Hi, next project: a small self-driving floor cleaner, one machine that sweeps, vacuums and scrubs hard floors by itself in cafés, clinics and shops. It goes to cleaning contractors. Their night staff carry no tools, so whatever clogs has to come out by hand, and a dead machine must still roll away. I expect 2,500 a year, at a build cost under €3,500. We cut and fold sheet metal and buy in the rest. There's no money for hardened press dies, and a small crew puts it together with hand tools.

It has to pass a 600 mm gap, turn round on the spot in a 900 mm aisle and park under a 700 mm counter. Dry, it should stay under 60 kg, so two people can lift it into a van. I want a scrubbed strip of at least 280 mm, 6 L of clean water on board, 0.7 m/s, and two hours on a charge at an average draw of 450 W. Floors will be wet, with 1-in-12 wheelchair ramps and door strips up to 8 mm high. It must stop before a stair. The emergency stop has to take power off everything that moves, even if the software hangs.

It charges at the dock we already have: 25.6 V packs, 20 A, two contacts on the dock's centre line at 295 and 326 mm above the floor. People will be rough with it. Allow for 100 N when someone drags it by hand, 100 N sideways on whatever sticks out on top, and 50 N from someone leaning on an open cover.

# The design

**Turning in a 900 mm aisle**

Loaded, I reckon with 63 kg: 54 kg dry, 7 kg of water and 2 kg of dust. The aisle settles the layout first. One option is a steered front wheel with the driven axle at the back. With that axle 200 mm behind the middle, a side brush at the front corner sweeps a radius of √(155² + 402²) + 100 = 531 mm, a circle of over a metre. Two separately driven wheels only 45 mm behind the middle turn on the spot and bring the radius down to 392 mm. So I take two drive wheels 327 mm apart, one castor ahead and two behind.

The ramp asks 63 × 9.81 × 0.083 = 51 N, and I allow 7% of the weight, 43 N, for rolling. That is 47 N per wheel, or 3.9 N m at a radius of 82.5 mm. A geared motor inboard of each wheel would have only 45 mm between battery and tyre, so I buy 24 V hub motors: 5 N m rated, 12 N m peak. Their 560 degrees a second on a 165 mm tyre make 0.8 m/s. The built-in spring brakes hold 5 N m each, and the ramp asks 2.1.

Rigidly mounted wheels would lose their grip at every door strip. Each therefore sits on a steel arm 132 mm ahead of its pivot, pressed down by a 157 N coil spring. With the weight of wheel and arm, about 198 N stand on each tyre. Pulling uphill takes 82.5/132 of the pull off that again. At the foot of a ramp, where I estimate that the wheels sink 9 mm, they need a friction of about 0.32. I assume 0.5 for siped rubber on a wet floor. A 12 mm C45 bar, pinned through both arms, lines the wheels up and resists roll.

**One brush for dry and wet**

For a 280 mm strip, two disc brushes need 140 mm each. Between the battery and the sweep of the front castor I have 100 mm. Discs would push the castor 20 mm forward, and its wheel would then swing to 282 mm ahead of the middle, past the bumper at 275. A 70 mm roller, 320 mm long, fits, and it also sweeps dry. One 200 mm side brush feeds it from the right and reaches 15 mm beyond the rear guard. An 80 W motor drives the roller through a 2:1 toothed belt, which gives 0.5 N m. The deck of about 3.5 kg asks 34 N × 0.35 × 35 mm = 0.42 N m, so the margin is thin.

A curved squeegee, 436 mm wide, gathers the water behind the axle. Roller deck and squeegee share one lift design: a self-locking worm motor, a 15 mm crank and two parallel 60 mm links. It raises either tool 25 mm. I put the load at 50 N, so the crank needs 0.75 N m of the motor's 3.5. A slot in the lift rod leaves the lowered tool free to follow the floor.

The price decides the air system. A second blower would mean a second motor, driver and silencer can. Instead, one 300 W blower draws through the dust box or the waste tank, and a servo swings a shutter between the two. The machine therefore sweeps first and scrubs afterwards.

The tanks are rotationally moulded HDPE, 4 mm thick. That tool is much cheaper than a blow mould at 2,500 a year, and it asks for generous radii and openings cut afterwards. The clean tank holds 365 cm² × 203 mm = 7.4 L, about 7.2 L of it below the mouth. The waste tank reports full at 353 cm² × 123 mm = 4.3 L.

**The frame**

A moulded or cast chassis would need large tools, and we fold sheet. So the frame is a 3 mm zinc-plated base plate and a 3 mm stainless tray 131 mm above it, joined by turned posts and folded side frames. Laser cutting and a press brake need no special dies, only straight bends. Each castor has a strut up to the tray, so that a blow from a door strip is not left to the plate alone. The 8 kg battery hangs through the plate to 38 mm above the floor, which keeps the weight low.

The covers are injection moulded PC-ABS, 3 mm thick and painted. The screw lugs of the body shells run along the opening direction of the tool, and their holes are drilled afterwards, so those tools need no slides for them. The two rear guards are PP. The brush deck's carrier and the squeegee's beam are stainless, the tank mat and caps are EPDM, and foam gaskets and the lid's liner are cut on cheap steel-rule dies.

The laser scanner needs a clear view, so it stands on top between four 5 × 1 mm stainless tubes under an aluminium cap. A side load of 100 N puts 25 N × 34 mm / 10.7 mm³ = 80 MPa in each tube, even if only its foot held it; 304 yields at about 205.

**Power, stop and wiring**

The bought 25.6 V, 37.5 Ah pack holds 960 Wh. Two nickel-plated brass strips at the rear meet the dock's contacts, and a docking camera guides the machine back to them. One contact of the stop button opens the relay that feeds wheels, brushes, blower, lifts and pump. The other drops the line that releases the wheel brakes. Neither path runs through software.

Power and signal looms run separately along the flanks on tie mounts and end in keyed plugs. The lid's cables cross beside the hinge with slack. Stretch hoses follow the two tools.

**Building it and getting at it**

Axle, lifts, roller deck and tray are built on the bench. The axle, lifts, battery and deck go onto the base plate, then the tray closes the frame, then come bulkhead, boards, looms, covers, tanks and lid. A trial build has to show that hand tools suffice. The rear shell goes on late, held by two tongues and two thumb screws. It comes off the standing machine and bares fuses and plugs.

Both tanks and the dust box lift out by wire bails. For the roller, a door held by magnets comes off the bumper, one thumb screw frees the bearing plate, and the roller slides out sideways. For the squeegee, the rear skirt pulls off, and one pin with a clip releases it. The side brush hangs on a thumb screw, as a plain one would ask for a key; its head ends 20 mm above the floor. Two knobs under the lid lift the wheel brakes by cable when the machine is dead.

**Against the brief**

- The 600 mm gap is met: 480 mm over the guards, 495 with the side brush.
- The 900 mm aisle is met with a 784 mm circle, and the 700 mm counter with 618 mm, handle down.
- Mass is estimated at 54 kg against 60, to be confirmed on the scales.
- The strip is met at 320 mm for 280, clean water at 7.2 L for 6, speed at 0.8 m/s for 0.7.
- Running time is met with a new pack, with little in hand for ageing: 960 / 450 = 2.1 hours. It is missed once about 6% of the capacity is gone; the buyer must say for how long two hours have to hold, and the pack be sized for that. The dock's contacts are met: strips on the centre line at 295 and 326 mm. The pack's maker must confirm 20 A.
- The ramp is met on torque with both tools raised: 3.9 of 5 N m. Grip on a wet ramp is to be tested. Splash protection for the battery and motors is not specified yet, and must be.
- Door strips are to be tested. The rear rubber lip clears 13 mm, but two anti-tip rollers hang 3 mm off the floor and must ride over the strip; the push this takes has to be worked out.
- Stairs are to be tested. Floor sensors look about 260 mm ahead of the front castor, and stopping at 2 m/s² takes 160, plus about 50 for the sensors to react. Backward, only the two corner cameras see the floor, close to the machine; a safe reversing speed has to be worked out.
- The emergency stop is met for wheels, brushes, blower, lifts and pump. It is missed for the air shutter's servo and the scanner, which stay on 5 V. Both must get their 5 V from a converter behind the stop relay, which costs one more supply wire to the scanner; the converter's place on the boards and the wire's way into the lid have to be worked out.
- Clearing by hand is met for roller, squeegee, side brush, bag, filter and tanks. It is missed for the spray bar and the dust hose, which need tools to reach. The front shell needs a hatch ahead of the hose that opens by hand, with the room to reach in past the cables still to be checked; a way to free the spray bar by hand has to be worked out. Whether the squeegee's hose pulls off by hand is to be tried. A dead machine rolls once both brake knobs are turned, but if it died while cleaning it drags its lowered tools, because the lifts lock themselves. Each lift needs a hand release, and a catch to hold its tool up.
- Dragging at 100 N gives 50 N × 144 mm / 167 mm³ = 43 MPa in the raised handle's tubes, which overlap their guide by 161 mm there. The same pull, 0.66 m up, makes 66 N m. When the empty machine leans on its anti-tip rollers, I estimate its centre of gravity 150 mm ahead of them, which holds 54 × 9.81 × 0.15 = 79 N m. A handle that rises 230 mm would use up all of that, and keep only 31 mm of tube in its guide. So it rises 100 mm, though that means stooping. The centre of gravity is to be measured, and the pull is to be tested.
- The open lid at 50 N loads each front insert of its hinge yoke with 50 N × 431 mm / 70 mm / 2 = 154 N, to be tested. The hinge's stop then takes 50 N × 478 mm = 24 N m, which its maker must confirm. The scanner guard's plastic foot is to be tested too.
- Cost is not costed; quotes for the bought parts must show whether it stays under €3,500. The shared blower, the common lift, the tank process and the folded frame serve it.

Some weak spots stay open. Pulled backward by the raised handle with more than about 24 N, the empty machine leans onto its anti-tip rollers. The waste tank fills before the clean one is used up if most of the water is recovered. At the pump's full 0.5 L/min the clean water would last only 14 minutes, so the controller runs the pump a quarter of the time: 7.2 / 0.125 = 58 minutes of scrubbing on one filling, with a stop to empty the waste tank after 4.3 / 0.125 = 34 minutes if all the water is recovered. The side brush has no lift and stands still during scrubbing. The buyer has yet to say whether these will do; if not, the rear castors must move back, the waste tank grow and the brush get a lift.

The converter behind the stop relay, the hatch for the dust hose, a way to free the spray bar by hand, and the lifts' hand releases and catches are not in the model that follows. All of them hold up its release.

design.py (build123d, millimetres) builds the pieces and their assembly, and ends with product, the parts list, where each made piece names the folder of its shop programs. Its other words: bodies: what moves as one, the first standing still; joins: how the copies of a body hold; joints: a tree, each at 0 in the pose drawn; flexible: thin and springy; stops: copies that meet at the end of a range; loops: pins that close a linkage; couples: gears, screws, belts and cables; followers: pushed along until they touch; rolls: how it runs on the floor; springs: their two ends; cables: drawn only; order: each copy with the way it comes from, and how far; show: about six seconds of the product at work; along: threaded on before the wire is fixed; slings: cloth or cord fast to two bodies; carries: the load of its use; yearly: how many are made in a year; spec: the ratings, loads, sizes and flows of such a product; drives: what moves each axis; tools: tool points with their payload; harnesses: wires and cables with their ends, holds and runs, cut to length. Part 1 of 5:

FILE: design.py
"""Compact autonomous floor scrubber. +y is forward, +x its right side."""
import math
from functools import cache

from build123d import *


# ---------------------------------------------------------------- sizes of the skin
WALL, THIN, SEAM, BOND, DRAFT = 3, 2, 0.8, 0.1, 1  # shell wall, wall of small mouldings, joint gap, bond line, degrees
FLANK_R, WIDEST_Y = 1100, -52  # bow of the flanks, and where the body is widest
# Plans: half width, rear, front, rear corner, front corner, bow of the rear, bow of the front
HEM = (219, -268, 256, 144, 90, 352, 382)
FOOT = (215, -266, 254, 142, 88, 350, 380)
WAIST = (211, -262, 250, 138, 84, 346, 376)
CREASE = (203, -276, 258, 150, 84, 290, 376)
SHOULDER = (197, -262, 254, 148, 82, 297, 370)
NECK = (178, -246, 245, 136, 78, 300, 340)
CROWN = (166, -233, 234, 120, 74, 300, 330)
PANEL = (143, -203, 198, 100, 78, 335, 330)
NOSE = (229, -275, 275, 142, 95, 350, 420)  # the bumper
HEM_Z, LEDGE_Z, WAIST_Z = 22, 110, 124
CREASE_Z, SHOULDER_Z, SHOULDER_TILT = 427, 454, 14
TOP_Z, TOP_TILT, LID_H, DECK_DROP = 539.5, 8.5, 51, 53
REAR_SEAM_Y, FRONT_SEAM_Y = -128, 45
SKIRT_R, SKIRT_Y, SKIRT_SPAN, SKIRT_IN_R = 330, 55, 36.5, 284  # the rear base is an arc about (0, SKIRT_Y)
GUARD_X, GUARD_Y, GUARD_IN_R = 239, -130, 258
SONAR_X, SONAR_Y, SONAR_Z, SONAR_D, SONAR_WAY = 36, -264, 89, 28, 29
WINDOW_W, WINDOW_H, WINDOW_Z = 70, 84, 401
STRIP_W, STRIP_H, STRIP_T, STRIP_ZS, STRIP_Y, STRIP_STUD_X, STRIP_THREAD = 64, 9, 10, (295, 326), -258, 20, (6.5, 8)
CARRIER_Z, CARRIER_SCREW_X, REAR_BOSS_Y = sum(STRIP_ZS) / 2, 47, -248
HOOD_AT, HOOD_TURN, HOOD_LEAN, HOOD_W, HOOD_H, HOOD_OUT = (105, -245, 476), 26, 7, 88, 50, 18
HOOD_EYE_D, HOOD_EYE_Z = 8, 10.5  # the camera looks down through this hole
HOOD_TIP = (14, -1)  # middle of the wedge's tip, outward and upward from the middle of the hood
LIGHT_Y, LIGHT_Z, LIGHT_W, LIGHT_H = 0, 276, 18, 280
VENT_Y, VENT_Z, VENT_W, VENT_H, VENT_FLANGE = -68, 402, 100, 30, 3.5
BUMPER_Y, BUMPER_Z, BUMPER_R, BUMPER_TRAVEL, BUMPER_SWING = 55, 30, 6.5, 8, 1.3
BUMPER_SEAM_AT, BUMPER_SEAM_TURN = (199, 195), 22
CLIFF_X, CLIFF_Z, CLIFF_W, CLIFF_H = 113, 68, 34, 26  # the two windows in the bumper's nose
CLIFF_DIP = 20  # their beams meet the floor in the wheels' tracks, 260 ahead of the front castor; stopping takes 210
WALL_EYE_Y, WALL_EYE_Z, WALL_EYE_D = 128, 76, 14
DOOR_YS, DOOR_ZS, DOOR_GAP = (129, 103), (44, 98), 0.4  # front edge of the roller's door in the bumper's right flank
# On the lid, in its own tilted frame
SCREEN_Y, SCREEN_W, SCREEN_H = 95, 154, 87
SKY_Y, SKY_W, SKY_H, SKY_LENS_X = -24, 96, 38, -24
BUTTON_X, BUTTON_Y = 84, -148
POD_Y, POD_FOOT, POD_SIDE, POD_RISE, PILLAR_H, PILLAR_X, CAP_T = -149, 72, 60, 16, 34, 22.5, 7
PILLAR_D, PILLAR_WALL, CAP_THREAD, SPRUE_Y, SPRUE_HOLE = 5, 1, (4.8, 5.6), 22, 10
SLOT_W, SLOT_YS, GRIP_KEY = 110, (-213, -186), (40, 15)
HINGE_Y, HINGE_DROP, HINGE_TAB, SILL_H, LID_OPEN = -233, 41, 64, 5.4, 95
EYE_W, EYE_H, EYE_DROP, EYE_Y, EYE_SCREW_X = 150, 36, 27, 205, 47  # recess of the front camera
EYE_AT, EYE_DIP, EYE_NOSE = (221, -19.5), 25, (80, 14, 12)  # it dips, and sees the floor from 150 ahead of the bumper

# ---------------------------------------------------------------- sizes of the inside
T, BEND_R = 3, 3  # sheet steel
PLATE_Z, TRAY_Z = 118, 252
PLATE_TOP, TRAY_TOP = PLATE_Z + T, TRAY_Z + T
TRAY = (201, -256, 243, 137, 78, 318, 370)
REAR_LUGS, FRONT_LUG, SIDE_LUG_YS, SIDE_LUG_XS = ((108, -224), (171, -163)), (75, 224), (-100, 26), (196, 182)  # rear and flanks: at the plate, at the tray
SKIRT_SCREWS = [(s * x, y) for s in (-1, 1) for x, y in ((76, -233), (139, -208))]
SKIRT_STUD_D, SKIRT_STUD_NECK, SKIRT_STUD_L, SKIRT_BARB = 16, 10, 13, 1
SONAR_L, SONAR_WEB_Y, SONAR_SCREW_YS, PLATE_EAR = 28, -251.5, (-238, -228), (25, -222)
GUARD_SCREWS, GUARD_STAY_XS, GUARD_STAY_SCREWS, GUARD_WALL_SCREWS = [(180, -166)], (142, 191), [(151, -149.5), (183, -149.5)], [(204, 12), (204, 68)]
TIP_X, TIP_Y, TIP_D, TIP_W, TIP_GAP, TIP_HOLES = 46, -204, 24, 17.6, 3, [(61, -10), (61, 10), (75, 0)]  # the rollers that catch it when it is pulled backward
DOOR_RIB_X, DOOR_LIP, DOOR_MAGNETS, MAGNET_D, MAGNET_T = 206, 38, [(68, 83), (94, 83)], 10, 3
BUMPER_PIN, BUMPER_HANGERS = (0, 230), [(-171, 152), (171, 152)]
BUMPER_SCREWS, DIMPLE_W, HANGER_W, HANGER_HOLE = [BUMPER_PIN, *BUMPER_HANGERS], 19, 27, 10.5
BUMP_SPRING_X, BUMP_SWITCH_X, BUMP_Z, BUMP_SCREW_Y, BUMP_WEB_Y, BUMP_RIB_Y = 48, 70, 92, 189, 208, 238
BUMP_SPRING_D, BUMP_WIRE = 12, 1
AXLE_Y, WHEEL_D, WHEEL_W, WHEEL_X, AXLE_D = -45, 165, 45, 163.5, 16
AXLE_Z = WHEEL_D / 2
ARM_X, ARM_L, ARM_W, ARM_H, ARM_TAIL, ARM_NOSE, ARM_SWING = 118, 132, 30, 35, 14, 22, (-6.2, 4.3)  # the wheels sink 14 and rise 10
ARM_HOLE, ARM_HOLE_YS, AXLE_SET_X = 24, (-31, -63, -95), 7
ARM_TOP, PIVOT_Y, DROOP_Y = AXLE_Z + ARM_H / 2, AXLE_Y - ARM_L, AXLE_Y + ARM_HOLE_YS[-1]
PIN_D, BUSH_D, BUSH_FLANGE, END_PLAY = 10, 12, 1, 0.45
BAR_D, BAR_HALF, BAR_BUSH_D, BAR_PIN_D = 12, 140, 14, 5
SEAT_Z, SPRING_D, SPRING_WIRE = 170, 26, 2.6
FRAME_X, FRAME_HALF, FRAME_FLANGE = 99.5, 87, 23
ARCH_R, ARCH_SCREW = 98, (128.5, 72)
CASTORS, FRONT_CASTOR, REAR_CASTOR = [(0, 199), (-76, -155), (76, -155)], (75, 24, 25, 88), (50, 18, 22, 70)  # wheel, its width, trail, height
CASTOR_SIZES = (FRONT_CASTOR, REAR_CASTOR, REAR_CASTOR)
POSTS = [(s * x, y) for s in (-1, 1) for x, y in ((152, -188), (120, 206))]
BATTERY_W, BATTERY_YS, BATTERY_ZS, STRAP_X = 192, (-101, 37), (38, 243), 76
LINK_L, LINK_W, LINK_END, CRANK_R = 60, 40, 10, 15
CRANK_SET = 48  # a new tool meets the floor so far before dead centre: 25 of lift, and 5 in hand for dips and wear
TOWER_PIN_ZS, MAST_PIN_ZS, CRANK_Z = (140, 168), (118, 146), 215
LINK_SLOPE = math.degrees(math.asin((TOWER_PIN_ZS[0] - MAST_PIN_ZS[0]) / LINK_L))
LINK_REACH, ROD_PIN_Y, ROD_PIN_Z = LINK_L * math.cos(math.radians(LINK_SLOPE)), -6, sum(MAST_PIN_ZS) / 2
FORK_IN = LINK_W / 2 + BUSH_FLANGE + END_PLAY
FORK_OUT, CRANK_T = FORK_IN + T, 10
CRANK_X = -FORK_OUT - 4
ROLLER_Y, ROLLER_D, ROLLER_XS, REAR_LIFT_Y = 90, 70, (-161, 159), -200
ROLLER_Z, DECK_Z, DECK_X, DECK_HALF = ROLLER_D / 2, 80, 163, 41
BELT_PITCH, BELT_TEETH, BELT_SPAN, BELT_X = 3, (20, 40), 82, -189  # HTD 3M-255-9
SPRAY_AT = (32, 70.5)  # ahead of the roller, above the floor
BRUSH_AT, BRUSH_R, BRUSH_MOTOR_Z, BRUSH_MOTOR_TURN = (155, 202), 100, 53, 210
BLADE_R, BLADE_SPAN, BEAM_Z = 293, 44, 30
ROLL_Z, ROLL_GAP, ROLL_SWING, ROLL_BORE, BLOCK_SIDE, BLOCK_Z, BLOCK_THREAD = 46, 1, 2.3, 6.1, 22, 51, (9, 11)
BLOCK_SCREWS, ANCHOR_YS = [(v, BLOCK_Z + 3) for v in (-5.5, 5.5)], (ROD_PIN_Y, 70)
DRY_BORE, WET_BORE, SPIGOT_L, BEAD_Z, CUFF_Z = 32, 25, 25, 20, 100
DRY_PORT, WET_PORT, WET_MOUTH = (-72, 157), (128, -105), (0, SKIRT_Y - BLADE_R)
SHUTTER_AT, SHUTTER_ARM, SHUTTER_SWING = (58, 119), 55, 90
DRY_DRAW, WET_DRAW = [(SHUTTER_AT[0] + SHUTTER_ARM * math.cos(math.radians(a)), SHUTTER_AT[1] + SHUTTER_ARM * math.sin(math.radians(a))) for a in (SHUTTER_SWING / 2, -SHUTTER_SWING / 2)]
BLOWER_AT, BLOWER_D, BLOWER_ZS, PLENUM_Z = (140, 101), 84, (155, 225), 228
TANK_YS, CLEAN_XS, WASTE_XS, TANK_Z, TANK_DROP, TANK_WALL = (-145, 112), (-161, -4), (0, 161), TRAY_TOP + 3, 64, 4
FOOT_H, FOOT_R, FOOT_IN, FOOT_YS = 8, 12, 40, (-66, 44)  # each tank stands on four feet, which keep its fittings off the ground
TANK_FLOOR = TANK_Z + FOOT_H
MOUTH_D, MOUTH_Y, SUCTION_Z, INLET_Z, FLUTE_R, FLUTE_YS, FITTING_HOLE = 100, -20, 427, 437, 12, (-66, -16, 34), 24
BAIL_WIRE, BAIL_HOLE, BAIL_BEND = 4, 4.5, 8
TANK_EAR_Y, TANK_EAR_T, TANK_EAR_W, TANK_EAR_H, TANK_BAIL_Z = 64, 8, 30, 14, 6
OUTLET_AT, DRIP_AT, DRIP_D, DRIP_Z = (-135, -105), (38, -114), 12, 30
BOX_Y, BOX_W, BOX_L, BOX_H = 157, 250, 80, 178
BOX_EAR_X, BOX_BAIL_Z, BOX_KEY_X, BOX_KEY_OUT = BOX_W / 2 + 0.7, BOX_H + 7, 55, 14
BULKHEAD_Y, BULKHEAD_HALF = -149.5, 138
COLLAR_SCREWS, LID_STUDS, LID_RESTS = ([(-x, y), (x, y)] for x, y in ((80, -160), (143, 160), (80, 232)))  # in the lid's frame
BREAKER_AT, LID_SWITCH_AT, RELEASE_AT = (-104, -157), (106, -157), (134, -158)
RELEASE_WAY, RELEASE_NOTCH = (150, -168), (124, (-94, -68))  # where the brakes' release cables pass tray and plate
HANDLE_X, HANDLE_Y, HANDLE_TOP, HANDLE_STROKE = 42, -199, 558, 100  # much higher, a pull of 100 N could tip the empty machine
LOOM_WAY, LOOM_WAY_SIZE, LID_WAY = (92, -200), (56, 34), (84, -188)
LINER_SCREWS = [(s * x, y) for s in (-1, 1) for x, y in ((120, -115), (130, 20), (104, 152))]
SCREEN_SCREWS = [(s * 92, SCREEN_Y + y) for s in (-1, 1) for y in (-35, 35)]
SKY_SCREWS = [(s * 58, SKY_Y) for s in (-1, 1)]
POD_SCREWS = [(-25, POD_Y), (25, POD_Y), (0, POD_Y + 25)]
LEAF_SCREWS, FOOT_SCREWS, BOSS_DROP = [(s * 30, -221) for s in (-1, 1)], [(s * 14, -207) for s in (-1, 1)], 16
YOKE_X, YOKE_W, YOKE_T, YOKE_YS = 63, 14, 8, (-227, -109)
YOKE_SCREWS = [(s * YOKE_X, y) for s in (-1, 1) for y in (-186, -116)]
BEARER_HALF, BEARER_T, BEARER_YS, BEARER_SCREWS = 31, 6, (-216, -150), [(-20, -172), (20, -172)]
FRAME_SCREWS, FRAME_TOP_SCREWS = [(FRAME_X + 15, v) for v in (-80, -66, 66, 80)], [(FRAME_X - 15, v) for v in (-60, 60)]  # v: from the axle
SEAT_SCREWS = [(v, SEAT_Z - 17) for v in (-21, 21)]
BRACKET_SCREWS, STRAP_SCREW_YS = [(ARM_X, PIVOT_Y + v) for v in (11, 39)], (BATTERY_YS[0] - 17, BATTERY_YS[1] + 17)
TOWER_SCREWS, MAST_SCREWS, TONGUE_SCREWS = [(0, 56), (0, 74)], [(37, -27), (37, 27)], [(-11, 0), (11, 0)]  # from the mast
WORM_SCREWS = [(v, w) for v in (-13, 35) for w in (-15, 15)]
HOOD_SCREWS, MOTOR_FOOT_SCREWS = [(s * 115, v) for s in (-1, 1) for v in (-29, 19)], [(-148, b * 33) for b in (-1, 1)]  # from the roller
HOUSING_PCD, MOTOR_PCD, CAN_PCD, PORT_EAR = 33, 38, 40, 13
BLADE_SCREW_ANGLES = (11, 25, 39)
CABLE_WAY, BUMPER_WAY = (116, -6), (86, 164)
PLENUM = [(44, 94), (84, 50), (170, 58), (170, 126), (110, 189), (74, 189), (44, 166)]
PLENUM_SCREWS, SERVO_SCREWS = [(37, 130), (128, 47), (177, 92), (146, 162), (90, 196)], [(SHUTTER_AT[0] + u, SHUTTER_AT[1] + v) for u in (-5, 5) for v in (-14.75, 34.75)]
PLENUM_TOP, O_RING, O_RING_DEPTH, DRY_RING, WET_RING = TRAY_Z - 2, 1.5, 1.15, 35, 31
PUMP_AT, PUMP_FEET, VALVE_AT, VALVE_FEET = (-98, -192), 24, (-136, 163), 19
BOARD_T, BOARD_R, STANDOFF_H, BOARD_EDGE, FUSE_PEGS = 1.6, 3, 8, 5, [(0, -34), (50, -27)]
MAIN_BOARD, MAIN_BOARD_AT, WHEEL_BOARD, WHEEL_BOARD_Z = (128, 124), [(-67, 356), (67, 324)], (110, 58), 214
COMPUTER_Z, COMPUTER_SCREWS, LEVEL_EYES = 459, [(s * 68, 459 + v) for s in (-1, 1) for v in (-24, 24)], [(-62, 284), (112, 393)]
BULKHEAD_SCREWS, HANDLE_SCREWS = [(x, BULKHEAD_Y - 15) for x in (-128, 0, 128)], [(a * 22, HANDLE_Y + b * 9) for a in (-1, 1) for b in (-1, 1)]

X, Y, Z = Vector(1, 0, 0), Vector(0, 1, 0), Vector(0, 0, 1)
CUT, KEEP, FAR = Mode.SUBTRACT, Mode.INTERSECT, 700
LID = Plane.XY.offset(TOP_Z).rotated((-TOP_TILT, 0, 0))
SHOULDER_PLANE = Plane.XY.offset(SHOULDER_Z).rotated((-SHOULDER_TILT, 0, 0))
CREASE_PLANE = Plane.XY.offset(CREASE_Z).rotated((-SHOULDER_TILT, 0, 0))


# ---------------------------------------------------------------- features
def slope(degrees):
    return math.tan(math.radians(degrees))


def polar(r, degrees, about=(0, 0)):
    return about[0] + r * math.cos(math.radians(degrees)), about[1] + r * math.sin(math.radians(degrees))


def spot(at, z=Z, x=None):
    """A place whose z axis points along z."""
    return Plane(origin=at, x_dir=x, z_dir=z).location


def brick(xs, ys, zs):
    (x0, x1), (y0, y1), (z0, z1) = sorted(xs), sorted(ys), sorted(zs)
    return Solid.make_box(x1 - x0, y1 - y0, z1 - z0, Plane((x0, y0, z0)))


def both(half):
    return -half, half


def block(xs, ys, zs, mode=Mode.ADD):
    add(brick(xs, ys, zs), mode=mode)


def peg(d, at, way, length, draft=0):
    """A cylinder from a point; with draft it narrows on its way."""
    plane = Plane(origin=at, z_dir=way)
    return Solid.make_cone(d / 2, d / 2 - length * slope(draft), length, plane) if draft else Solid.make_cylinder(d / 2, length, plane)


def pegs(d, points, way, length, draft=0):
    add([peg(d, at, way, length, draft) for at in points])


def holes(d, points, way, depth, draft=0):
    add([peg(d, at, way, depth, draft) for at in points], mode=CUT)


def level(points, z):
    return [(x, y, z) for x, y in points]


def pad(plane, w, h, r, length, draft=DRAFT):
    """A rounded rectangle drawn out along the plane's normal; it narrows by the draft."""
    ends = []
    for height, less in ((0, 0), (length, length * slope(draft))):
        with BuildSketch(plane.offset(height)) as outline:
            RectangleRounded(w - 2 * less, h - 2 * less, r - less)
        ends.append(outline.sketch.face())
    return Solid.make_loft([end.outer_wire() for end in ends], True) if draft else Solid.extrude(ends[0], plane.z_dir * length)


def turned(profile, arc=360):
    """A half section of (radius, height), revolved about z."""
    return Solid.revolve(Face(Wire.make_polygon([(r, 0, z) for r, z in profile])), arc, Axis.Z)


def rear_arc(profile, span):
    """A section of (radius, height) swept about the centre of the rear base, span degrees to each side."""
    return turned(profile, 2 * span).rotate(Axis.Z, -90 - span).translate((0, SKIRT_Y, 0))


def screw_bosses(points, way, length, depth=9.5):
    """Bosses for 2.9 tapping screws, from their free ends toward the wall."""
    pegs(6, points, way, length, -DRAFT)
    holes(2.4, points, way, depth, 0.6)


def plan(row, inset=0):
    """An outline of eight tangent arcs."""
    half, rear, front, rear_corner, front_corner, rear_bow, front_bow = row
    flank, right = Vector(half - FLANK_R, WIDEST_Y), []
    for end, corner, bow, way in ((rear, rear_corner, rear_bow, -1), (front, front_corner, front_bow, 1)):
        hub = Vector(0, end - way * bow)
        span, a, b = hub - flank, FLANK_R - corner, bow - corner
        along, u = (a * a - b * b + span.length ** 2) / (2 * span.length), span.normalized()
        centre = flank + u * along + Vector(-u.Y, u.X) * (way * math.sqrt(a * a - along * along))
        to_end, to_flank = (centre - hub).normalized(), (centre - flank).normalized()
        right += [centre + v * (corner - inset) for v in (to_end, (to_end + to_flank).normalized(), to_flank)][::-way]
    right.insert(3, Vector(half - inset, WIDEST_Y))
    points = [*right, Vector(0, front - inset), *(Vector(-p.X, p.Y) for p in right[::-1]), Vector(0, rear + inset), right[0]]
    return Wire([Edge.make_three_point_arc(*points[k:k + 3]) for k in range(0, 16, 2)])


def slab(row, inset, z0, z1, lean=0):
    """A plan drawn up from z0 to z1, where it is smaller by lean."""
    foot = Pos(Z=z0) * plan(row, inset)
    return Solid.make_loft([foot, Pos(Z=z1) * plan(row, inset + lean)], True) if lean else Solid.extrude(Face(foot), Z * (z1 - z0))


@cache
def barrel(inset=0):
    """The body from its hem to the shoulder seam."""
    rows = [(Plane.XY.offset(HEM_Z - 5), HEM), (Plane.XY.offset(LEDGE_Z), FOOT), (Plane.XY.offset(WAIST_Z), WAIST), (CREASE_PLANE, CREASE), (SHOULDER_PLANE, SHOULDER)]
    return Solid.make_loft([plane * plan(row, inset) for plane, row in rows], True)


def under_shoulder(xs, ys, z):
    """The share of the barrel that one panel takes."""
    return brick(xs, ys, (z, FAR)).split(SHOULDER_PLANE.offset(-SEAM * 1.5), Keep.BOTTOM)


def lug(x, y, z, way):
    """A screw lug that runs out to the wall along way; its hole is drilled."""
    with BuildPart() as part:
        block((-2.5, 5), both(8), (0, T))
        add(pad(Plane((-2.5, 0, T / 2), x_dir=Y, z_dir=-X), 16, T, 0.5, 4))
        add(pad(Plane((5, 0, T / 2), x_dir=Y, z_dir=X), 16, T - 0.2, 0.5, 44, -0.55))
        holes(4.5, [(0, 0, 0)], Z, T)
    return spot((x, y, z), x=way) * part.part


def dimples(points, slot=0, hole=4.5, wide=DIMPLE_W):
    """Hollow feet that rise from a ledge to the base plate."""
    for x, y in points:
        add(pad(Plane((x, y + slot / 2, LEDGE_Z - 1)), wide, wide + slot, wide / 2 - 2.5, PLATE_Z - LEDGE_Z + (0.7 if slot else 1), 3))
        add(pad(Plane((x, y + slot / 2, LEDGE_Z - WALL)), wide - 5.5, wide - 5.5 + slot, wide / 2 - 5, PLATE_Z - LEDGE_Z - (1 if slot else 0), 3), mode=CUT)
        add(pad(Plane((x, y + slot / 2, LEDGE_Z)), hole, 6.2 + slot, 3, 10, 0) if slot else peg(hole, (x, y, LEDGE_Z), Z, 10), mode=CUT)


def other_hand(piece):
    with BuildPart() as part:
        add(piece)
        mirror(about=Plane.YZ, mode=Mode.REPLACE)
    return part.part


def rear_face(y, z):
    """A plane that looks out of the rear."""
    return Plane((0, y, z), x_dir=X, z_dir=-Y)


def flank_plane(y, z):
    """The plane that touches the right flank, x forward and z outward."""
    at, normal = max(barrel().find_intersection_points(Axis((0, y, z), X)), key=lambda hit: hit[0].X)
    return Plane(at, x_dir=Z.cross(normal), z_dir=normal)


def hood_plane(side):
    """The frame of a corner hood: z out of the wall, x to the right as seen from outside."""
    out = Vector(*polar(1, side * HOOD_TURN - 90))
    return Plane(spot((side * HOOD_AT[0], *HOOD_AT[1:]), out, Z.cross(out)) * Rot(Z=-side * HOOD_LEAN))


def vent_prism(grow, x0=150, x1=250):
    """The vent's outline, which falls with the crease, drawn through the flank."""
    w, h = VENT_W / 2 + grow, VENT_H / 2 + grow
    corners = [(x0, VENT_Y + u, VENT_Z + v - u * slope(SHOULDER_TILT)) for u, v in ((-w, -h), (w, -h), (w, h), (-w, h))]
    return Solid.extrude(Face(Wire.make_polygon(corners)), X * (x1 - x0))


# ---------------------------------------------------------------- the skin
REAR_SHARE = under_shoulder(both(FAR), (-FAR, REAR_SEAM_Y - SEAM), LEDGE_Z + SEAM)
FRONT_SHARE = under_shoulder(both(FAR), (FRONT_SEAM_Y + SEAM, FAR), LEDGE_Z + SEAM)
SIDE_SHARE = under_shoulder((150, FAR), (REAR_SEAM_Y, FRONT_SEAM_Y), HEM_Z)
LUG_ZS = (PLATE_Z - T, TRAY_TOP)
REAR_TONGUES, REAR_HOLES = ([(s * x, y, z) for s in (-1, 1)] for (x, y), z in zip(REAR_LUGS, LUG_ZS))
FRONT_HOLES = [(s * FRONT_LUG[0], FRONT_LUG[1], z) for s in (-1, 1) for z in LUG_ZS]
SIDE_HOLES = [(x, y, z) for y in SIDE_LUG_YS for x, z in zip(SIDE_LUG_XS, LUG_ZS)]
LIGHT = flank_plane(LIGHT_Y, LIGHT_Z)


def hinge_sill(inset):
    """Under the lid's tab the rear shell rises, and leaves only a fine seam."""
    rim = SHOULDER_PLANE.offset(-SEAM * 1.5)
    return Solid.extrude(Face(rim * plan(SHOULDER, inset)), rim.z_dir * SILL_H) & brick(both(HINGE_TAB + 1), (-FAR, REAR_SEAM_Y), (0, FAR))


def make_rear_shell():
    """Two tongues slide under the base plate, and two thumb screws behind the tanks hold it: it comes off the standing robot."""
    with BuildPart() as shell:
        add([lug(*at, -Y) for at in REAR_HOLES])
        add([pad(Plane((x, y + 6, z + T / 2 - 0.2), x_dir=X, z_dir=-Y), 16, T - 0.4, 0.5, 44, -0.55) for x, y, z in REAR_TONGUES])
        screw_bosses([(s * CARRIER_SCREW_X, REAR_BOSS_Y, z) for s in (-1, 1) for z in (CARRIER_Z, WINDOW_Z)], -Y, 20, 8.5)
        add(barrel(WALL / 3), mode=KEEP)
        add((barrel() & REAR_SHARE) - barrel(WALL))
        add(hinge_sill(0) - hinge_sill(THIN))
        add(pad(rear_face(-250, WINDOW_Z), WINDOW_W, WINDOW_H, 6, 30, 0), mode=CUT)
        add([pad(rear_face(-250, z), STRIP_W + 9, STRIP_H + 7, 7.9, 30, 0) for z in STRIP_ZS], mode=CUT)
        for side in (-1, 1):  # ways for the corner cameras
            eye = hood_plane(side).from_local_coords((side * HOOD_TIP[0], HOOD_TIP[1], -3))
            add(pad(Plane(eye - Y * 25, x_dir=X, z_dir=Y), 34, 24, 4, 50), mode=CUT)
    return shell.part


def make_front_shell():
    with BuildPart() as shell:
        add([lug(*at, Y) for at in FRONT_HOLES])
        add(barrel(WALL / 3), mode=KEEP)
        add((barrel() & FRONT_SHARE) - barrel(WALL))
    return shell.part


@cache
def make_right_panel():
    with BuildPart() as panel:
        add([lug(*at, X) for at in SIDE_HOLES])
        add(barrel(WALL / 3), mode=KEEP)
        add((barrel() & SIDE_SHARE) - barrel(WALL))
        add(pad(LIGHT.offset(-10), LIGHT_W, LIGHT_H, 6, 20, 0), mode=CUT)
        add(vent_prism(0), mode=CUT)
    return panel.part


def make_left_panel():
    return other_hand(make_right_panel())


def make_light_lens():
    with BuildPart() as lens:
        add(pad(Plane.XY.offset(-WALL - BOND - 1.5), LIGHT_W + 8, LIGHT_H + 8, 8, 1.5, 0))
        add(pad(Plane.XY.offset(-WALL - BOND), LIGHT_W - 0.4, LIGHT_H - 0.4, 5.8, WALL + BOND, 2))
        add(pad(Plane.XY.offset(-WALL - BOND - 1.5), LIGHT_W - 4.4, LIGHT_H - 4.4, 3.8, WALL + BOND + 1.5 - THIN, 2), mode=CUT)
    return lens.part


@cache
def make_right_vent():
    with BuildPart() as vent:
        add((vent_prism(-0.2) & barrel(0.5)) - barrel(WALL + 0.6))
        add((vent_prism(VENT_FLANGE) & barrel(WALL + BOND)) - barrel(WALL + 1.6) - vent_prism(-2.5))
        for u in range(-40, 41, 8):  # cooling slots
            z = VENT_Z - u * slope(SHOULDER_TILT)
            block((150, 250), (VENT_Y + u - 1.5, VENT_Y + u + 1.5), (z - 9, z + 9), CUT)
    return vent.part


def make_left_vent():
    return other_hand(make_right_vent())


def make_dock_window():
    with BuildPart() as window:
        frame = lambda grow: pad(rear_face(-240, WINDOW_Z), WINDOW_W + 2 * grow, WINDOW_H + 2 * grow, 6 + grow, 40, 0)
        add((frame(-0.2) & barrel()) - barrel(WALL + 0.5))
        add((frame(4) & barrel(WALL + BOND)) - barrel(WALL + 1.6) - frame(-2.5))
    return window.part


def make_contact_carrier():
    """An insulating plate with two hollow islands that show round the strips."""
    with BuildPart() as carrier:
        add(pad(rear_face(REAR_BOSS_Y + THIN, CARRIER_Z), 2 * CARRIER_SCREW_X + 12, 56, 5, THIN, 0))
        for z in STRIP_ZS:
            add(pad(rear_face(REAR_BOSS_Y, z), STRIP_W + 8.8, STRIP_H + 6.8, 7.8, 16.5, 0.6))
            add(pad(rear_face(REAR_BOSS_Y + THIN, z), STRIP_W + 3.4, STRIP_H + 1.4, 5.1, REAR_BOSS_Y + THIN - STRIP_Y - WALL, 0.6), mode=CUT)
            add(pad(Plane((0, STRIP_Y - 8, z), x_dir=X, z_dir=Y), STRIP_W + 0.5, STRIP_H + 0.5, 4.6, 8, 0.6), mode=CUT)
            holes(6.1, [(s * STRIP_STUD_X, STRIP_Y, z) for s in (-1, 1)], Y, WALL)
        holes(3.4, [(s * CARRIER_SCREW_X, REAR_BOSS_Y, CARRIER_Z) for s in (-1, 1)], Y, THIN)
    return carrier.part


def make_charging_strip():
    with BuildPart() as strip:
        with BuildSketch():
            SlotOverall(STRIP_W, STRIP_H)
        extrude(amount=STRIP_T)
        fillet(strip.edges().group_by(Axis.Z)[-1], 2)
        for d, depth in zip((4, 3.3), STRIP_THREAD):
            holes(d, [(s * STRIP_STUD_X, 0, 0) for s in (-1, 1)], Z, depth)
    return strip.part


def hood_wedge(inset):
    """The overhang of a hood, from inside the wall to its tip."""
    rows = [(Plane((-1, -3, -12)), 92, 42), (Plane((*HOOD_TIP, HOOD_OUT - inset)), 36, 19)]
    return Solid.make_loft([plane * Wire.make_rect(w - 2 * inset, h - 2 * inset) for plane, w, h in rows], True)


def hood_wall(inset):
    return hood_plane(1).location.inverse() * barrel(inset)


@cache
def make_right_hood():
    with BuildPart() as hood:
        add(pad(Plane.XY.offset(-25), HOOD_W, HOOD_H, 6, 40, 0) & hood_wall(-BOND - 1.6))
        add(hood_wedge(0))
        add(pad(Plane.XY.offset(-25), HOOD_W - 1, HOOD_H - 1, 6, 60, 0), mode=KEEP)
        add(hood_wall(-BOND), mode=CUT)
        add(hood_wedge(THIN), mode=CUT)
        holes(HOOD_EYE_D, [(*HOOD_TIP, HOOD_EYE_Z)], -Y, 25)
    return hood.part


def make_left_hood():
    return other_hand(make_right_hood())


@cache
def collar_body(inset=0):
    """From the shoulder seam to the deck under the lid, in the lid's frame."""
    foot = LID.location.inverse() * SHOULDER_PLANE.location
    return Solid.make_loft([foot * plan(SHOULDER, 1.2 * inset), Pos(Z=-DECK_DROP - inset) * plan(NECK, 0.65 * inset)], True)


def flatted(d):
    """The section of a threaded neck whose flat keeps it from turning."""
    with BuildSketch() as section:
        Circle(d / 2)
        with Locations((d - 1, 0)):
            Rectangle(d, d, mode=CUT)
    return section.sketch


def make_collar():
    with BuildPart() as collar:
        add(collar_body())
        add(collar_body(WALL), mode=CUT)
        deck = Plane.XY.offset(-DECK_DROP - WALL - 0.5)
        with BuildSketch(deck):
            with Locations((0, -9)):  # both tanks and the dust box lift out
                RectangleRounded(WASTE_XS[1] - CLEAN_XS[0] + 5, TANK_YS[1] - TANK_YS[0] + 8, 32)
            with Locations((0, BOX_Y + 9)):
                RectangleRounded(BOX_W + 12, BOX_L + 10, 27)
                with Locations((BOX_KEY_X, BOX_L / 2 + 4)):  # turned round, the box finds no notch for its key
                    RectangleRounded(10, 2 * BOX_KEY_OUT, 3)
            with Locations(pairs([RELEASE_AT])):
                add(flatted(16.2))
            with Locations([(s * HANDLE_X, HANDLE_Y + 6) for s in (-1, 1)]):
                Circle(10)
            with Locations((0, HANDLE_Y + 6)):
                Rectangle(2 * HANDLE_X, 7)
            with Locations([(s * LID_WAY[0], LID_WAY[1]) for s in (-1, 1)]):
                RectangleRounded(36, 36, 10)
            with Locations((0, FOOT_SCREWS[0][1])):  # the hinge stands on the bulkhead
                Rectangle(48, 28)
            for d, points in ((4.5, COLLAR_SCREWS + LID_STUDS), (10, [*BEARER_SCREWS, LID_SWITCH_AT]), (19, [BREAKER_AT])):
                with Locations(points):
                    Circle(d / 2)
        extrude(amount=WALL + 1, mode=CUT)
        pegs(5, level(LID_RESTS, -DECK_DROP), Z, DECK_DROP - LID_H, 5)  # the shut lid stands on these
        rim = Plane(LID.location.inverse() * SHOULDER_PLANE.location)
        for y in (REAR_SEAM_Y, FRONT_SEAM_Y):  # tabs that back the shells at their seams
            wall = Plane(LID.location.inverse() * flank_plane(y, SHOULDER_Z - y * slope(SHOULDER_TILT) - 1).location)
            out = Vector(wall.z_dir.X, wall.z_dir.Y).normalized()
            tab = pad(Plane(wall.origin - out * (WALL + 1.8) + Z * 10, x_dir=Z.cross(out), z_dir=-Z), 16, 2.6, 0.8, 18, 0.6)
            for share in (tab, tab.mirror(Plane.YZ)):
                add([share & collar_body(1), share.split(rim, Keep.BOTTOM)])
        add(pad(Plane((0, -245, -DECK_DROP + 1), x_dir=X, z_dir=-Z), 2 * HINGE_TAB + 4, 60, 2, 30), mode=CUT)  # room for the lid's tab
    return collar.part


@cache
def lid_body(inset=0):
    """The lid, down to the foot of its hinge tab."""
    with BuildPart() as body:
        add(Solid.make_loft([Pos(Z=-DECK_DROP - 1) * plan(NECK, inset), Pos(Z=-inset) * plan(CROWN, 0.8 * inset)], True))
        fillet(body.faces().sort_by(Axis.Z)[-1].edges(), 5 - inset)
    return body.part


def lid_room(inset):
    return lid_body(inset) - slab(PANEL, -inset, -WALL - inset, 0, -0.5)


def eye_pocket(grow, y):
    return pad(Plane((0, 260, -EYE_DROP), x_dir=X, z_dir=-Y), EYE_W + 2 * grow, EYE_H + 2 * grow, 6 + grow, 260 - y, 0.6)


def make_lid():
    with BuildPart() as lid:
        add(lid_body())
        add(lid_room(WALL), mode=CUT)
        add(slab(PANEL, -0.2, -WALL - BOND, 1), mode=CUT)  # seat of the top panel
        add(brick(both(FAR), both(FAR), (-FAR, -LID_H)) - brick(both(HINGE_TAB), (-FAR, -200), both(FAR)), mode=CUT)
        screw_bosses(level(SCREEN_SCREWS + SKY_SCREWS, -BOSS_DROP), Z, BOSS_DROP - 5)
        pegs(7, level(LINER_SCREWS, 5 - LID_H), Z, LID_H - 10, -2)
        holes(6, level(LINER_SCREWS, -WALL), -Z, LID_H - 18, 2)
        holes(2.4, level(LINER_SCREWS, 5 - LID_H), Z, 11, 0.6)
        pegs(9, level(YOKE_SCREWS, -BOSS_DROP), Z, BOSS_DROP - 5, -0.6)
        holes(5, level(YOKE_SCREWS, -BOSS_DROP), Z, BOSS_DROP - 6)  # for M4 inserts
        with BuildSketch(Plane.XY.offset(-2 * WALL - 1)):
            with Locations((0, SCREEN_Y)):
                RectangleRounded(SCREEN_W + 4, SCREEN_H + 4, 2)
            with Locations((0, SKY_Y)):
                SlotOverall(SKY_W + 2, SKY_H + 2)
            with Locations((0, SPRUE_Y)):
                Circle(SPRUE_HOLE / 2)
            with Locations((0, sum(SLOT_YS) / 2)):
                RectangleRounded(SLOT_W, SLOT_YS[1] - SLOT_YS[0], 3)
            panel_holes()
        extrude(amount=10, mode=CUT)
        block(both(SLOT_W / 2), (SLOT_YS[1] - 4, SLOT_YS[1] + 4), (-2 * WALL - 1, 0), CUT)  # the grip passes here as the lid opens
        add(eye_pocket(0, EYE_Y), mode=CUT)
    return lid.part


def panel_holes():
    """Holes that the top panel shares with the lid."""
    for d, points in ((16.2, [(BUTTON_X, BUTTON_Y)]), (19.2, [(-BUTTON_X, BUTTON_Y)]), (24, [(0, POD_Y)]), (3.4, POD_SCREWS)):
        with Locations(points):
            Circle(d / 2)


def make_top_panel():
    with BuildPart() as panel:
        add(slab(PANEL, 0, -WALL, 0))
        with BuildSketch():
            with Locations((0, SCREEN_Y)):
                RectangleRounded(SCREEN_W + 0.6, SCREEN_H + 0.6, 1.3)
            with Locations((0, SKY_Y)):
                SlotOverall(SKY_W + 0.6, SKY_H + 0.6)
            with Locations((0, sum(SLOT_YS) / 2)):
                RectangleRounded(SLOT_W, SLOT_YS[1] - SLOT_YS[0], 3)
            panel_holes()
        extrude(amount=-WALL, mode=CUT)
    return panel.part


def make_lid_yoke():
    """It leads the hinge's moment round the handle's slot into four bosses of the lid."""
    with BuildPart() as yoke:
        with BuildSketch() as outline:
            with Locations((0, sum(YOKE_YS) / 2)):
                Rectangle(2 * YOKE_X + YOKE_W, YOKE_YS[1] - YOKE_YS[0])
            fillet(outline.vertices().group_by(Axis.Y)[0], 16)
            opening(both(YOKE_X - YOKE_W / 2), (YOKE_YS[0] + YOKE_W, 0))
            fillet(outline.vertices().group_by(Axis.Y)[-1], 4)
            punched([(4.5, YOKE_SCREWS), (4, LEAF_SCREWS)])
        extrude(amount=YOKE_T)
    return yoke.part


def make_lid_liner():
    with BuildPart() as liner:
        add(slab(NECK, 6, -LID_H + 5 - THIN, -LID_H + 5))
        block(both(FAR), (-FAR, -166), both(FAR), CUT)
        for d, points in ((3.4, LINER_SCREWS), (9, LID_STUDS)):
            holes(d, level(points, -LID_H), Z, 10)
        for s, x in ((-1, -BREAKER_AT[0] - 9), (1, RELEASE_AT[0] - 14)):  # room for the breaker and the brakes' knobs
            add(pad(Plane((s * (x + 50), RELEASE_AT[1] - 10, -LID_H)), 100, 50, 6, 10, 0), mode=CUT)
    return liner.part


EYE = Plane((0, *EYE_AT), x_dir=X, z_dir=(0, *polar(1, -EYE_DIP)))  # back of the bezel, in the lid's frame


def bezel_room(inset):
    return eye_pocket(-BOND - inset, EYE_Y).split(EYE.offset(inset), Keep.TOP)


def make_camera_bezel():
    with BuildPart() as bezel:
        add(bezel_room(0) & lid_body())
        add(bezel_room(THIN), mode=CUT)
        middle = EYE.offset(THIN / 2).origin - Y * 6
        add(pad(Plane(middle, x_dir=X, z_dir=Y), EYE_NOSE[0] + 1, EYE_NOSE[1] + 0.2, 5, 12, 0), mode=CUT)
        holes(3.8, [middle + X * s * EYE_SCREW_X for s in (-1, 1)], Y, 12)
    return bezel.part


POD = Plane((0, POD_Y, 0)).rotated((TOP_TILT, 0, 0)).offset(POD_RISE)  # level top of the plinth, in the lid's frame
PILLARS = [(a * PILLAR_X, b * PILLAR_X) for a in (-1, 1) for b in (-1, 1)]
SCANNER_SCREWS = [(-11, -11), (11, 11)]


def plinth_body(inset):
    with BuildPart() as body:
        with BuildSketch(Plane((0, POD_Y, 0))):
            RectangleRounded(POD_FOOT - 2 * inset, POD_FOOT - 2 * inset, 21 - inset)
        with BuildSketch(POD.offset(-inset)):
            RectangleRounded(POD_SIDE + 3 - 1.5 * inset, POD_SIDE + 3 - 1.5 * inset, 16 - inset)
        loft(ruled=True)
        fillet(body.faces().sort_by(Axis.Z)[-1].edges(), 2.5 - inset)
    return body.part


def make_pod_plinth():
    with BuildPart() as plinth:
        screw_bosses(level(POD_SCREWS, 0), Z, 25, 25)
        add(plinth_body(THIN / 3), mode=KEEP)
        add(plinth_body(0) - plinth_body(THIN))
        for d, points in ((3.2, PILLARS), (3.8, SCANNER_SCREWS), (17, [(0, 0)])):
            holes(d, [POD.from_local_coords((x, y, -1)) - Z * 3 for x, y in points], Z, 6)
    return plinth.part


def make_pod_pillar():
    with BuildPart() as pillar:
        pegs(PILLAR_D, [(0, 0, 0)], Z, PILLAR_H)
        holes(PILLAR_D - 2 * PILLAR_WALL, [(0, 0, 0)], Z, PILLAR_H)
    return pillar.part


def make_pod_cap():
    with BuildPart() as cap:
        with BuildSketch():
            RectangleRounded(POD_SIDE, POD_SIDE, 16)
        extrude(amount=CAP_T)
        fillet(cap.edges().group_by(Axis.Z)[-1], 2)
        for d, depth in zip((2.5, 2.05), CAP_THREAD):
            holes(d, level(PILLARS, 0), Z, depth)
    return cap.part


def grip_body(inset):
    with BuildPart() as body:
        add(pad(Plane((0, 0, -10)), SLOT_W - 3 - 2 * inset, 22 - 2 * inset, 5 - inset, 30))
        split(bisect_by=Plane(LID.origin - Vector(0, HANDLE_Y, HANDLE_TOP), z_dir=LID.z_dir).offset(-inset), keep=Keep.BOTTOM)
    return body.part


def make_handle_grip():
    tubes = [(s * HANDLE_X, 0) for s in (-1, 1)]
    with BuildPart() as grip:
        pegs(13, level(tubes, 0), Z, 15, -DRAFT)
        add(grip_body(1), mode=KEEP)
        add(grip_body(0) - grip_body(2.5))
        top = grip.faces().sort_by(Axis.Z)[-1]
        fillet(top.edges(), 1.5)
        add(pad(Plane(top.center(), x_dir=X, z_dir=LID.z_dir), *GRIP_KEY, 3, 0.6, 20))  # pressed here, the handle pops up
        holes(8.4, level(tubes, WALL), Z, 15, -DRAFT)
        holes(4.5, level(tubes, 0), Z, WALL)
    return grip.part


def skirt_body(inset):
    """The rear base with both guards, as one drafted solid."""
    with BuildPart() as body:
        with BuildSketch(Plane.XY.offset(HEM_Z)) as outline:
            with Locations((0, SKIRT_Y)):
                Circle(SKIRT_R + 1 - inset)
            with Locations((0, GUARD_Y - inset)):
                Rectangle(2 * (GUARD_X + 1 - inset), FAR, align=(Align.CENTER, Align.MAX), mode=KEEP)
            fillet(outline.vertices().group_by(Axis.Y)[0], 36 - inset)
            fillet(outline.vertices().group_by(Axis.Y)[-1], 22 - inset)
        extrude(amount=LEDGE_Z - HEM_Z - inset, taper=DRAFT)
        fillet(body.faces().sort_by(Axis.Z)[-1].edges(), 5 - inset)
    return body.part


def skirt_sector(r, span):
    return rear_arc([(r, 0), (400, 0), (400, 130), (r, 130)], span)


def skirt_joint(side, gap):
    """The joint between skirt and guard; its normal points at the guard, and it leans for the draft of the piece that gap points to."""
    normal = Vector(*polar(side, side * SKIRT_SPAN)) - Z * math.copysign(slope(0.55), gap)
    return Plane((0, SKIRT_Y, HEM_Z), z_dir=normal).offset(gap)


def make_rear_skirt():
    """It pulls off rearward by hand, and bares the squeegee."""
    with BuildPart() as skirt:
        add(skirt_body(0) - skirt_body(WALL))
        add(skirt_sector(SKIRT_IN_R, 60), mode=KEEP)
        for side in (-1, 1):
            split(bisect_by=skirt_joint(side, -0.1), keep=Keep.BOTTOM)
        block(both(57), (-259, 0), (LEDGE_Z - WALL - 1, FAR), CUT)  # way of the squeegee hose and the sonars' brackets
        seat = SKIRT_STUD_NECK / 2 + 0.1
        with BuildSketch(Plane.XY.offset(LEDGE_Z - WALL)):  # its ledge slides into four grooved studs, and two fingers snap behind the outer ones
            for x, y in SKIRT_SCREWS:
                with Locations((x, y + 20)):
                    SlotCenterToCenter(40, 2 * seat, rotation=90)
                with Locations((x, y + 8)):
                    Polygon((-seat, 0), (seat, 0), (seat + 3, 20), (-seat - 3, 20), align=None)
            for x, y in SKIRT_SCREWS[1::2]:
                with Locations([(x - math.copysign(seat + u, x), y + 16) for u in (-1.25, 5.25)]):
                    RectangleRounded(2.5, 60, 1.2)
                with Locations((x - math.copysign(seat + 2 - SKIRT_BARB, x), y + 3.6)):
                    Circle(2, mode=CUT)
        extrude(amount=WALL, mode=CUT)
        holes(SONAR_WAY, [(s * SONAR_X, SONAR_Y, SONAR_Z) for s in (-1, 1)], -Y, 20)
    return skirt.part


GUARD_WALL = Plane((0, GUARD_Y - WALL, HEM_Z), x_dir=X, z_dir=(0, *polar(1, 180 + DRAFT)))  # inside of the guards' front walls, z rearward


@cache
def guard_moulding():
    with BuildPart() as guard:
        add(skirt_body(0) - skirt_body(WALL))
        split(bisect_by=skirt_joint(1, 0.1), keep=Keep.TOP)
        holes(2 * GUARD_IN_R - 4, [(0, SKIRT_Y, 0)], Z, 130, -DRAFT)
        add(pad(Plane((GUARD_STAY_XS[1] - 28, GUARD_Y + 3, 0)), 60, 20, 2, 130, -DRAFT), mode=CUT)  # its stay passes here
        dimples(GUARD_SCREWS)
    return guard.part


def make_right_guard():
    with BuildPart() as guard:
        add(guard_moulding())
        holes(4.5, [GUARD_WALL.from_local_coords((*at, 1)) for at in GUARD_WALL_SCREWS], -GUARD_WALL.z_dir, WALL + 2)
    return guard.part


def make_left_guard():
    return other_hand(make_right_guard())


LIP_Z = 13
LIP_SECTION = [(SKIRT_R - 4.5, LIP_Z), (SKIRT_R + 2.5, LIP_Z), (SKIRT_R + 2.5, HEM_Z - 2), (SKIRT_R + 1, HEM_Z), (SKIRT_R - 4.5, HEM_Z)]
LIP_TAB = [(SKIRT_R - 4.5, HEM_Z), (SKIRT_R - 2.1, HEM_Z), (SKIRT_R - 2.25, HEM_Z + 8), (SKIRT_R - 4.5, HEM_Z + 8)]


def make_rear_lip():
    with BuildPart() as lip:
        add(rear_arc(LIP_SECTION, 43))
        add(rear_arc(LIP_TAB, SKIRT_SPAN - 1))  # bonded inside the skirt, with which the lip comes off
    return lip.part


@cache
def bumper_body(inset):
    with BuildPart() as body:
        extrude(Face(Pos(Z=BUMPER_Z) * plan(NOSE, inset)), amount=LEDGE_Z - BUMPER_Z - inset, dir=Z, taper=DRAFT)
        fillet(body.faces().sort_by(Axis.Z)[-1].edges(), BUMPER_R - inset)
    return body.part


BUMPER_END = Plane((0, BUMPER_Y, BUMPER_Z), z_dir=Y - Z * slope(DRAFT))


def nose_plane(at, way):
    """The upright plane that touches the bumper where a ray leaves it, z outward."""
    hit, normal = max(bumper_body(0).find_intersection_points(Axis(at, way)), key=lambda hit: hit[0].dot(way))
    return Plane(hit, x_dir=Z.cross(normal), z_dir=(normal.X, normal.Y, 0))


CLIFF_PLANES = [nose_plane((s * CLIFF_X, 0, CLIFF_Z), Y) for s in (-1, 1)]


def cliff_window(plane):
    """It runs straight ahead, the way its slide draws."""
    with BuildSketch(plane.offset(-WALL / 2)) as outline:
        RectangleRounded(CLIFF_W, CLIFF_H, 3)
    return Solid.extrude(outline.sketch.face().translate(-Y * 6), Y * 80)


def bumper_seam():
    """The line between the nose and a flank: a V groove that runs up the wall and over the ledge."""
    wall, high, sections = nose_plane((*BUMPER_SEAM_AT, BUMPER_Z + 1), Vector(*polar(1, BUMPER_SEAM_TURN))), LEDGE_Z - BUMPER_Z - 1, []
    for along, depth in ((-1, -0.2), (0, 0.7), (1, -0.2)):
        with BuildSketch(Plane(wall.origin, x_dir=wall.z_dir, z_dir=-wall.x_dir).offset(along)) as section:
            crest = (-depth - high * slope(DRAFT), high - depth)
            Polygon((-depth, -2), (5, -2), (5, high + 5), (-16, high + 5), (-16, high - depth), crest, align=None)
            fillet(section.vertices().sort_by_distance(crest)[0], BUMPER_R - depth)
        sections.append(section.sketch.face().outer_wire())
    return Solid.make_loft(sections, True)


def doorway(inset):
    """The outline of the roller's door, drawn out through the right flank."""
    (y0, y1), (z0, z1) = DOOR_YS, DOOR_ZS
    corners = [(0, 0), (y0 - inset + z0 * slope(DRAFT), 0), (y0 - inset, z0), (y1 - inset, z1 - inset), (0, z1 - inset)]
    return Solid.extrude(Face(Wire.make_polygon([(180, y, z) for y, z in corners])), X * 100)


DOOR_RIB = Plane((DOOR_RIB_X + 1.4, 0, LEDGE_Z - 1), x_dir=Y, z_dir=X - Z * slope(0.5))  # face of the rib that carries the magnets

DOOR_SEATS = [DOOR_RIB.location * Pos(y, z + 1 - LEDGE_Z) for y, z in DOOR_MAGNETS]
DOOR_MIDDLE = sum(y for y, _ in DOOR_MAGNETS) / 2


def make_bumper():
    """It slides and swings on the middle pin, and only hangs on the two outer screws, so that a push from any side trips a switch."""
    with BuildPart() as bumper:
        add(bumper_body(0) - bumper_body(WALL))
        split(bisect_by=BUMPER_END, keep=Keep.TOP)
        with BuildSketch(Plane.XY.offset(LEDGE_Z - WALL - 1)):  # the ledge ends under the barrel, but for its tabs
            add(Face(plan(FOOT, 2.5)))
            for x, y in BUMPER_HANGERS:
                with Locations((x + math.copysign(20, x), y + 24)):
                    RectangleRounded(70, 78, 8, mode=CUT)
            with Locations((0, BUMPER_PIN[1] + 19)):
                RectangleRounded(30, 58, 8, mode=CUT)
            with Locations((0, BUMP_RIB_Y + 15)):
                RectangleRounded(180, 40, 6, mode=CUT)
            with Locations((DOOR_RIB_X + 6, DOOR_MIDDLE)):
                RectangleRounded(20, 56, 3, mode=CUT)
        extrude(amount=10, mode=CUT)
        add(doorway(0), mode=CUT)
        add(pad(Plane((DOOR_RIB_X, DOOR_MIDDLE, LEDGE_Z - 1), x_dir=Y, z_dir=-Z), 46, 2.8, 0.8, 33, 0.5))
        for side in (-1, 1):  # ribs that the springs and switches face
            add(pad(Plane((side * 60, BUMP_RIB_Y + 1.25, LEDGE_Z - 1), x_dir=X, z_dir=-Z), 42, 2.8, 0.8, 27, 0.5))
            holes(WALL_EYE_D, [(side * 200, WALL_EYE_Y, WALL_EYE_Z)], X * side, 30)
        add([cliff_window(plane) for plane in CLIFF_PLANES], mode=CUT)
        add([bumper_seam(), bumper_seam().mirror(Plane.YZ)], mode=CUT)
        dimples([BUMPER_PIN], BUMPER_TRAVEL, 6.4)
        dimples(BUMPER_HANGERS, BUMPER_TRAVEL, HANGER_HOLE, HANGER_W)
    return bumper.part


def make_roller_door():
    """Its lip hooks behind the bumper's wall, and two magnets hold it; a pull at its foot swings it out."""
    with BuildPart() as door:
        seats = [Plane(at).offset(MAGNET_T - 1) for at in DOOR_SEATS]
        add([peg(MAGNET_D + 3.4, seat.origin, seat.z_dir, 15, -1.5) for seat in seats])
        add([peg(MAGNET_D - 1.5, seat.origin, seat.z_dir, 15, 2) for seat in seats], mode=CUT)
        add(bumper_body(WALL / 2), mode=KEEP)
        add((bumper_body(0) - bumper_body(WALL)) & doorway(DOOR_GAP))
        for inset, top in ((WALL / 2, DOOR_ZS[1] - DOOR_GAP), (WALL + 0.2, DOOR_ZS[1] + 5)):
            add((bumper_body(inset) - bumper_body(WALL + 2.4)) & brick((0, FAR), (DOOR_MIDDLE - DOOR_LIP / 2, DOOR_MIDDLE + DOOR_LIP / 2), (DOOR_ZS[1] - 4, top)))
        split(bisect_by=BUMPER_END, keep=Keep.TOP)
        r = MAGNET_D / 2 + 0.05
        add([seat.location * turned([(0, 0), (r + 0.8, 0), (r + 0.06, 1), (r, 1 + MAGNET_T), (0, 1 + MAGNET_T)]) for seat in seats], mode=CUT)
    return door.part


def rubbing_strip(mode, gap):
    with BuildPart() as strip:
        add(slab(NOSE, -4, BUMPER_Z - 3, BUMPER_Z + 12))
        fillet(strip.faces().sort_by(Axis.Z)[-1].edges(), 2.5)
        add(slab(NOSE, 0, BUMPER_Z, BUMPER_Z + 13), mode=CUT)
        add(slab(NOSE, WALL, 0, BUMPER_Z + 1), mode=CUT)
        block(both(FAR), (-FAR, BUMPER_Y), both(FAR), CUT)
        block((0, FAR), (0, DOOR_YS[0] + gap), both(FAR), mode)
    return strip.part


def make_bumper_strip():
    return rubbing_strip(CUT, DOOR_GAP)


def make_door_strip():
    return rubbing_strip(KEEP, -DOOR_GAP)


# ---------------------------------------------------------------- the frame
def folded(plane, profile, span):
    """Sheet bent along a profile of its middle line, which lies in the plane; span runs along the plane's normal."""
    with BuildPart() as part:
        with BuildSketch(plane.offset(span[0])):
            with BuildLine():
                FilletPolyline(*profile, radius=BEND_R + T / 2)
            trace(line_width=T)
        extrude(amount=span[1] - span[0], dir=plane.z_dir)
    return part.part


def pairs(points):
    return [(s * x, y) for s in (-1, 1) for x, y in points]


def shifted(points, y):
    return [(u, v + y) for u, v in points]


def ring_of(count, d, about=(0, 0), first=0):
    return [polar(d / 2, first + 360 * k / count, about) for k in range(count)]


def ears(at, reach, degrees):
    return ring_of(2, 2 * reach, at, degrees)


def board_holes(size):
    return [(a * (size[0] / 2 - BOARD_EDGE), b * (size[1] / 2 - BOARD_EDGE)) for a in (-1, 1) for b in (-1, 1)]


def punched(table):
    """Round holes in a sketch, by diameter."""
    for d, points in table:
        with Locations(points):
            Circle(d / 2, mode=CUT)


def opening(xs, ys, r=5):
    with Locations((sum(xs) / 2, sum(ys) / 2)):
        RectangleRounded(abs(xs[1] - xs[0]), ys[1] - ys[0], r, mode=CUT)


FRONT, SIDE = Plane.XZ, Plane.YZ
LIFT_YS = (ROLLER_Y, REAR_LIFT_Y)
LUG_SCREWS = [pairs([FRONT_LUG, *((x, y) for y in SIDE_LUG_YS)]) for x in SIDE_LUG_XS]
SONAR_SCREWS, TIP_SCREWS = pairs([(SONAR_X, y) for y in SONAR_SCREW_YS]), pairs(shifted(TIP_HOLES, TIP_Y))
ARCH_SCREWS = pairs([(ARCH_SCREW[0], AXLE_Y + s * ARCH_SCREW[1]) for s in (-1, 1)])
STRAP_SCREWS = pairs([(STRAP_X, y) for y in STRAP_SCREW_YS])
BRUSH_MOTOR, BRUSH_FLANGE_SCREWS = spot((*BRUSH_AT, BRUSH_MOTOR_Z), -Z, polar(1, BRUSH_MOTOR_TURN + 90)), [(10, 31), (10, 51)]
CAN_SCREWS, BRUSH_SCREWS = ring_of(3, CAN_PCD, BLOWER_AT), [tuple((BRUSH_MOTOR * Pos(*at)).position)[:2] for at in BRUSH_FLANGE_SCREWS]
PUMP_SCREWS, VALVE_SCREWS = ears(PUMP_AT, PUMP_FEET, 90), ears(VALVE_AT, VALVE_FEET, 0)
PORT_SCREWS = ears(DRY_PORT, DRY_BORE / 2 + PORT_EAR, 0) + ears(WET_PORT, WET_BORE / 2 + PORT_EAR, 90)
STAY_TOP = LID.from_local_coords((*LID_STUDS[1], -DECK_DROP - WALL - T / 2))
STAY_Y = STAY_TOP.Y - 11
STAY_SCREWS = pairs([(STAY_TOP.X, STAY_Y - 15)])


def make_base_plate():
    with BuildPart() as plate:
        with BuildSketch():
            add(Face(plan(WAIST, 5)))
            opening(both(BATTERY_W / 2 + 1), (BATTERY_YS[0] - 1, BATTERY_YS[1] + 1), 4)
            for s in (-1, 1):
                opening((s * (WHEEL_X - 26), s * (WHEEL_X + 26)), (AXLE_Y - 83, AXLE_Y + 83))
                opening((s * RELEASE_NOTCH[0], s * WHEEL_X), RELEASE_NOTCH[1])  # the brake's release cable swings freely here
            opening((-95, 52), (ROLLER_Y - 26, ROLLER_Y + 36))  # hose and mast of the deck
            opening(both(52), (ROLLER_Y - 41, ROLLER_Y + 45))
            opening((-220, -92), (ROLLER_Y - 43, ROLLER_Y + 42))  # its motor and belt
            opening((-52, 34), (PLATE_EAR[1], REAR_LIFT_Y + 45))  # mast and hose of the squeegee
            opening(both(PLATE_EAR[0]), (-280, REAR_LIFT_Y))
            punched([(4, LUG_SCREWS[0] + SKIRT_SCREWS + pairs(GUARD_SCREWS) + ARCH_SCREWS + CAN_SCREWS + PUMP_SCREWS + VALVE_SCREWS),
                     (4, pairs([(x, BUMP_SCREW_Y) for x in (BUMP_SWITCH_X, BUMP_SPRING_X)])),
                     (4, SONAR_SCREWS), (5, TIP_SCREWS), (5.5, pairs(GUARD_STAY_SCREWS)), (DRIP_D + 1, [DRIP_AT]),
                     (5.1, BUMPER_SCREWS), (5.5, pairs(shifted(FRAME_SCREWS, AXLE_Y)) + STRAP_SCREWS),
                     (5.5, pairs(BRACKET_SCREWS) + [p for y in LIFT_YS for p in shifted(TOWER_SCREWS, y)]),
                     (5.5, BRUSH_SCREWS), (6.6, POSTS), (11, CASTORS), (SPRING_D + 4, pairs([(ARM_X, AXLE_Y)])),
                     (22, pairs([CABLE_WAY, BUMPER_WAY])), (24, [BLOWER_AT]), (11, ring_of(3, CAN_PCD + 2, BLOWER_AT, 60))])
        extrude(amount=T)
    return plate.part


def make_tray():
    with BuildPart() as tray:
        with BuildSketch():
            add(Face(plan(TRAY)))
            for s in (-1, 1):
                opening((s * 188, s * 220), (LIGHT_Y - 16, LIGHT_Y + 15))
            for x, y in pairs(REAR_LUGS[1:]):  # the roots of the rear shell's lugs
                opening((x - math.copysign(10, x), x + math.copysign(30, x)), (y - 60, y - 11), 2)
            with Locations(pairs([LOOM_WAY])):
                RectangleRounded(*LOOM_WAY_SIZE, 14, mode=CUT)
            punched([(4, LUG_SCREWS[1] + pairs(REAR_LUGS[1:]) + PORT_SCREWS + PLENUM_SCREWS), (5, BULKHEAD_SCREWS + STAY_SCREWS + HANDLE_SCREWS),
                     (6.6, POSTS + CASTORS), (5.5, pairs(shifted(FRAME_TOP_SCREWS, AXLE_Y))), (DRY_BORE + 1, [DRY_PORT, DRY_DRAW, WET_DRAW]),
                     (WET_BORE + 3, [WET_PORT]), (16.5, [OUTLET_AT]), (DRIP_D + 7, [DRIP_AT]), (12, pairs([RELEASE_WAY]))])
        extrude(amount=T)
    return tray.part
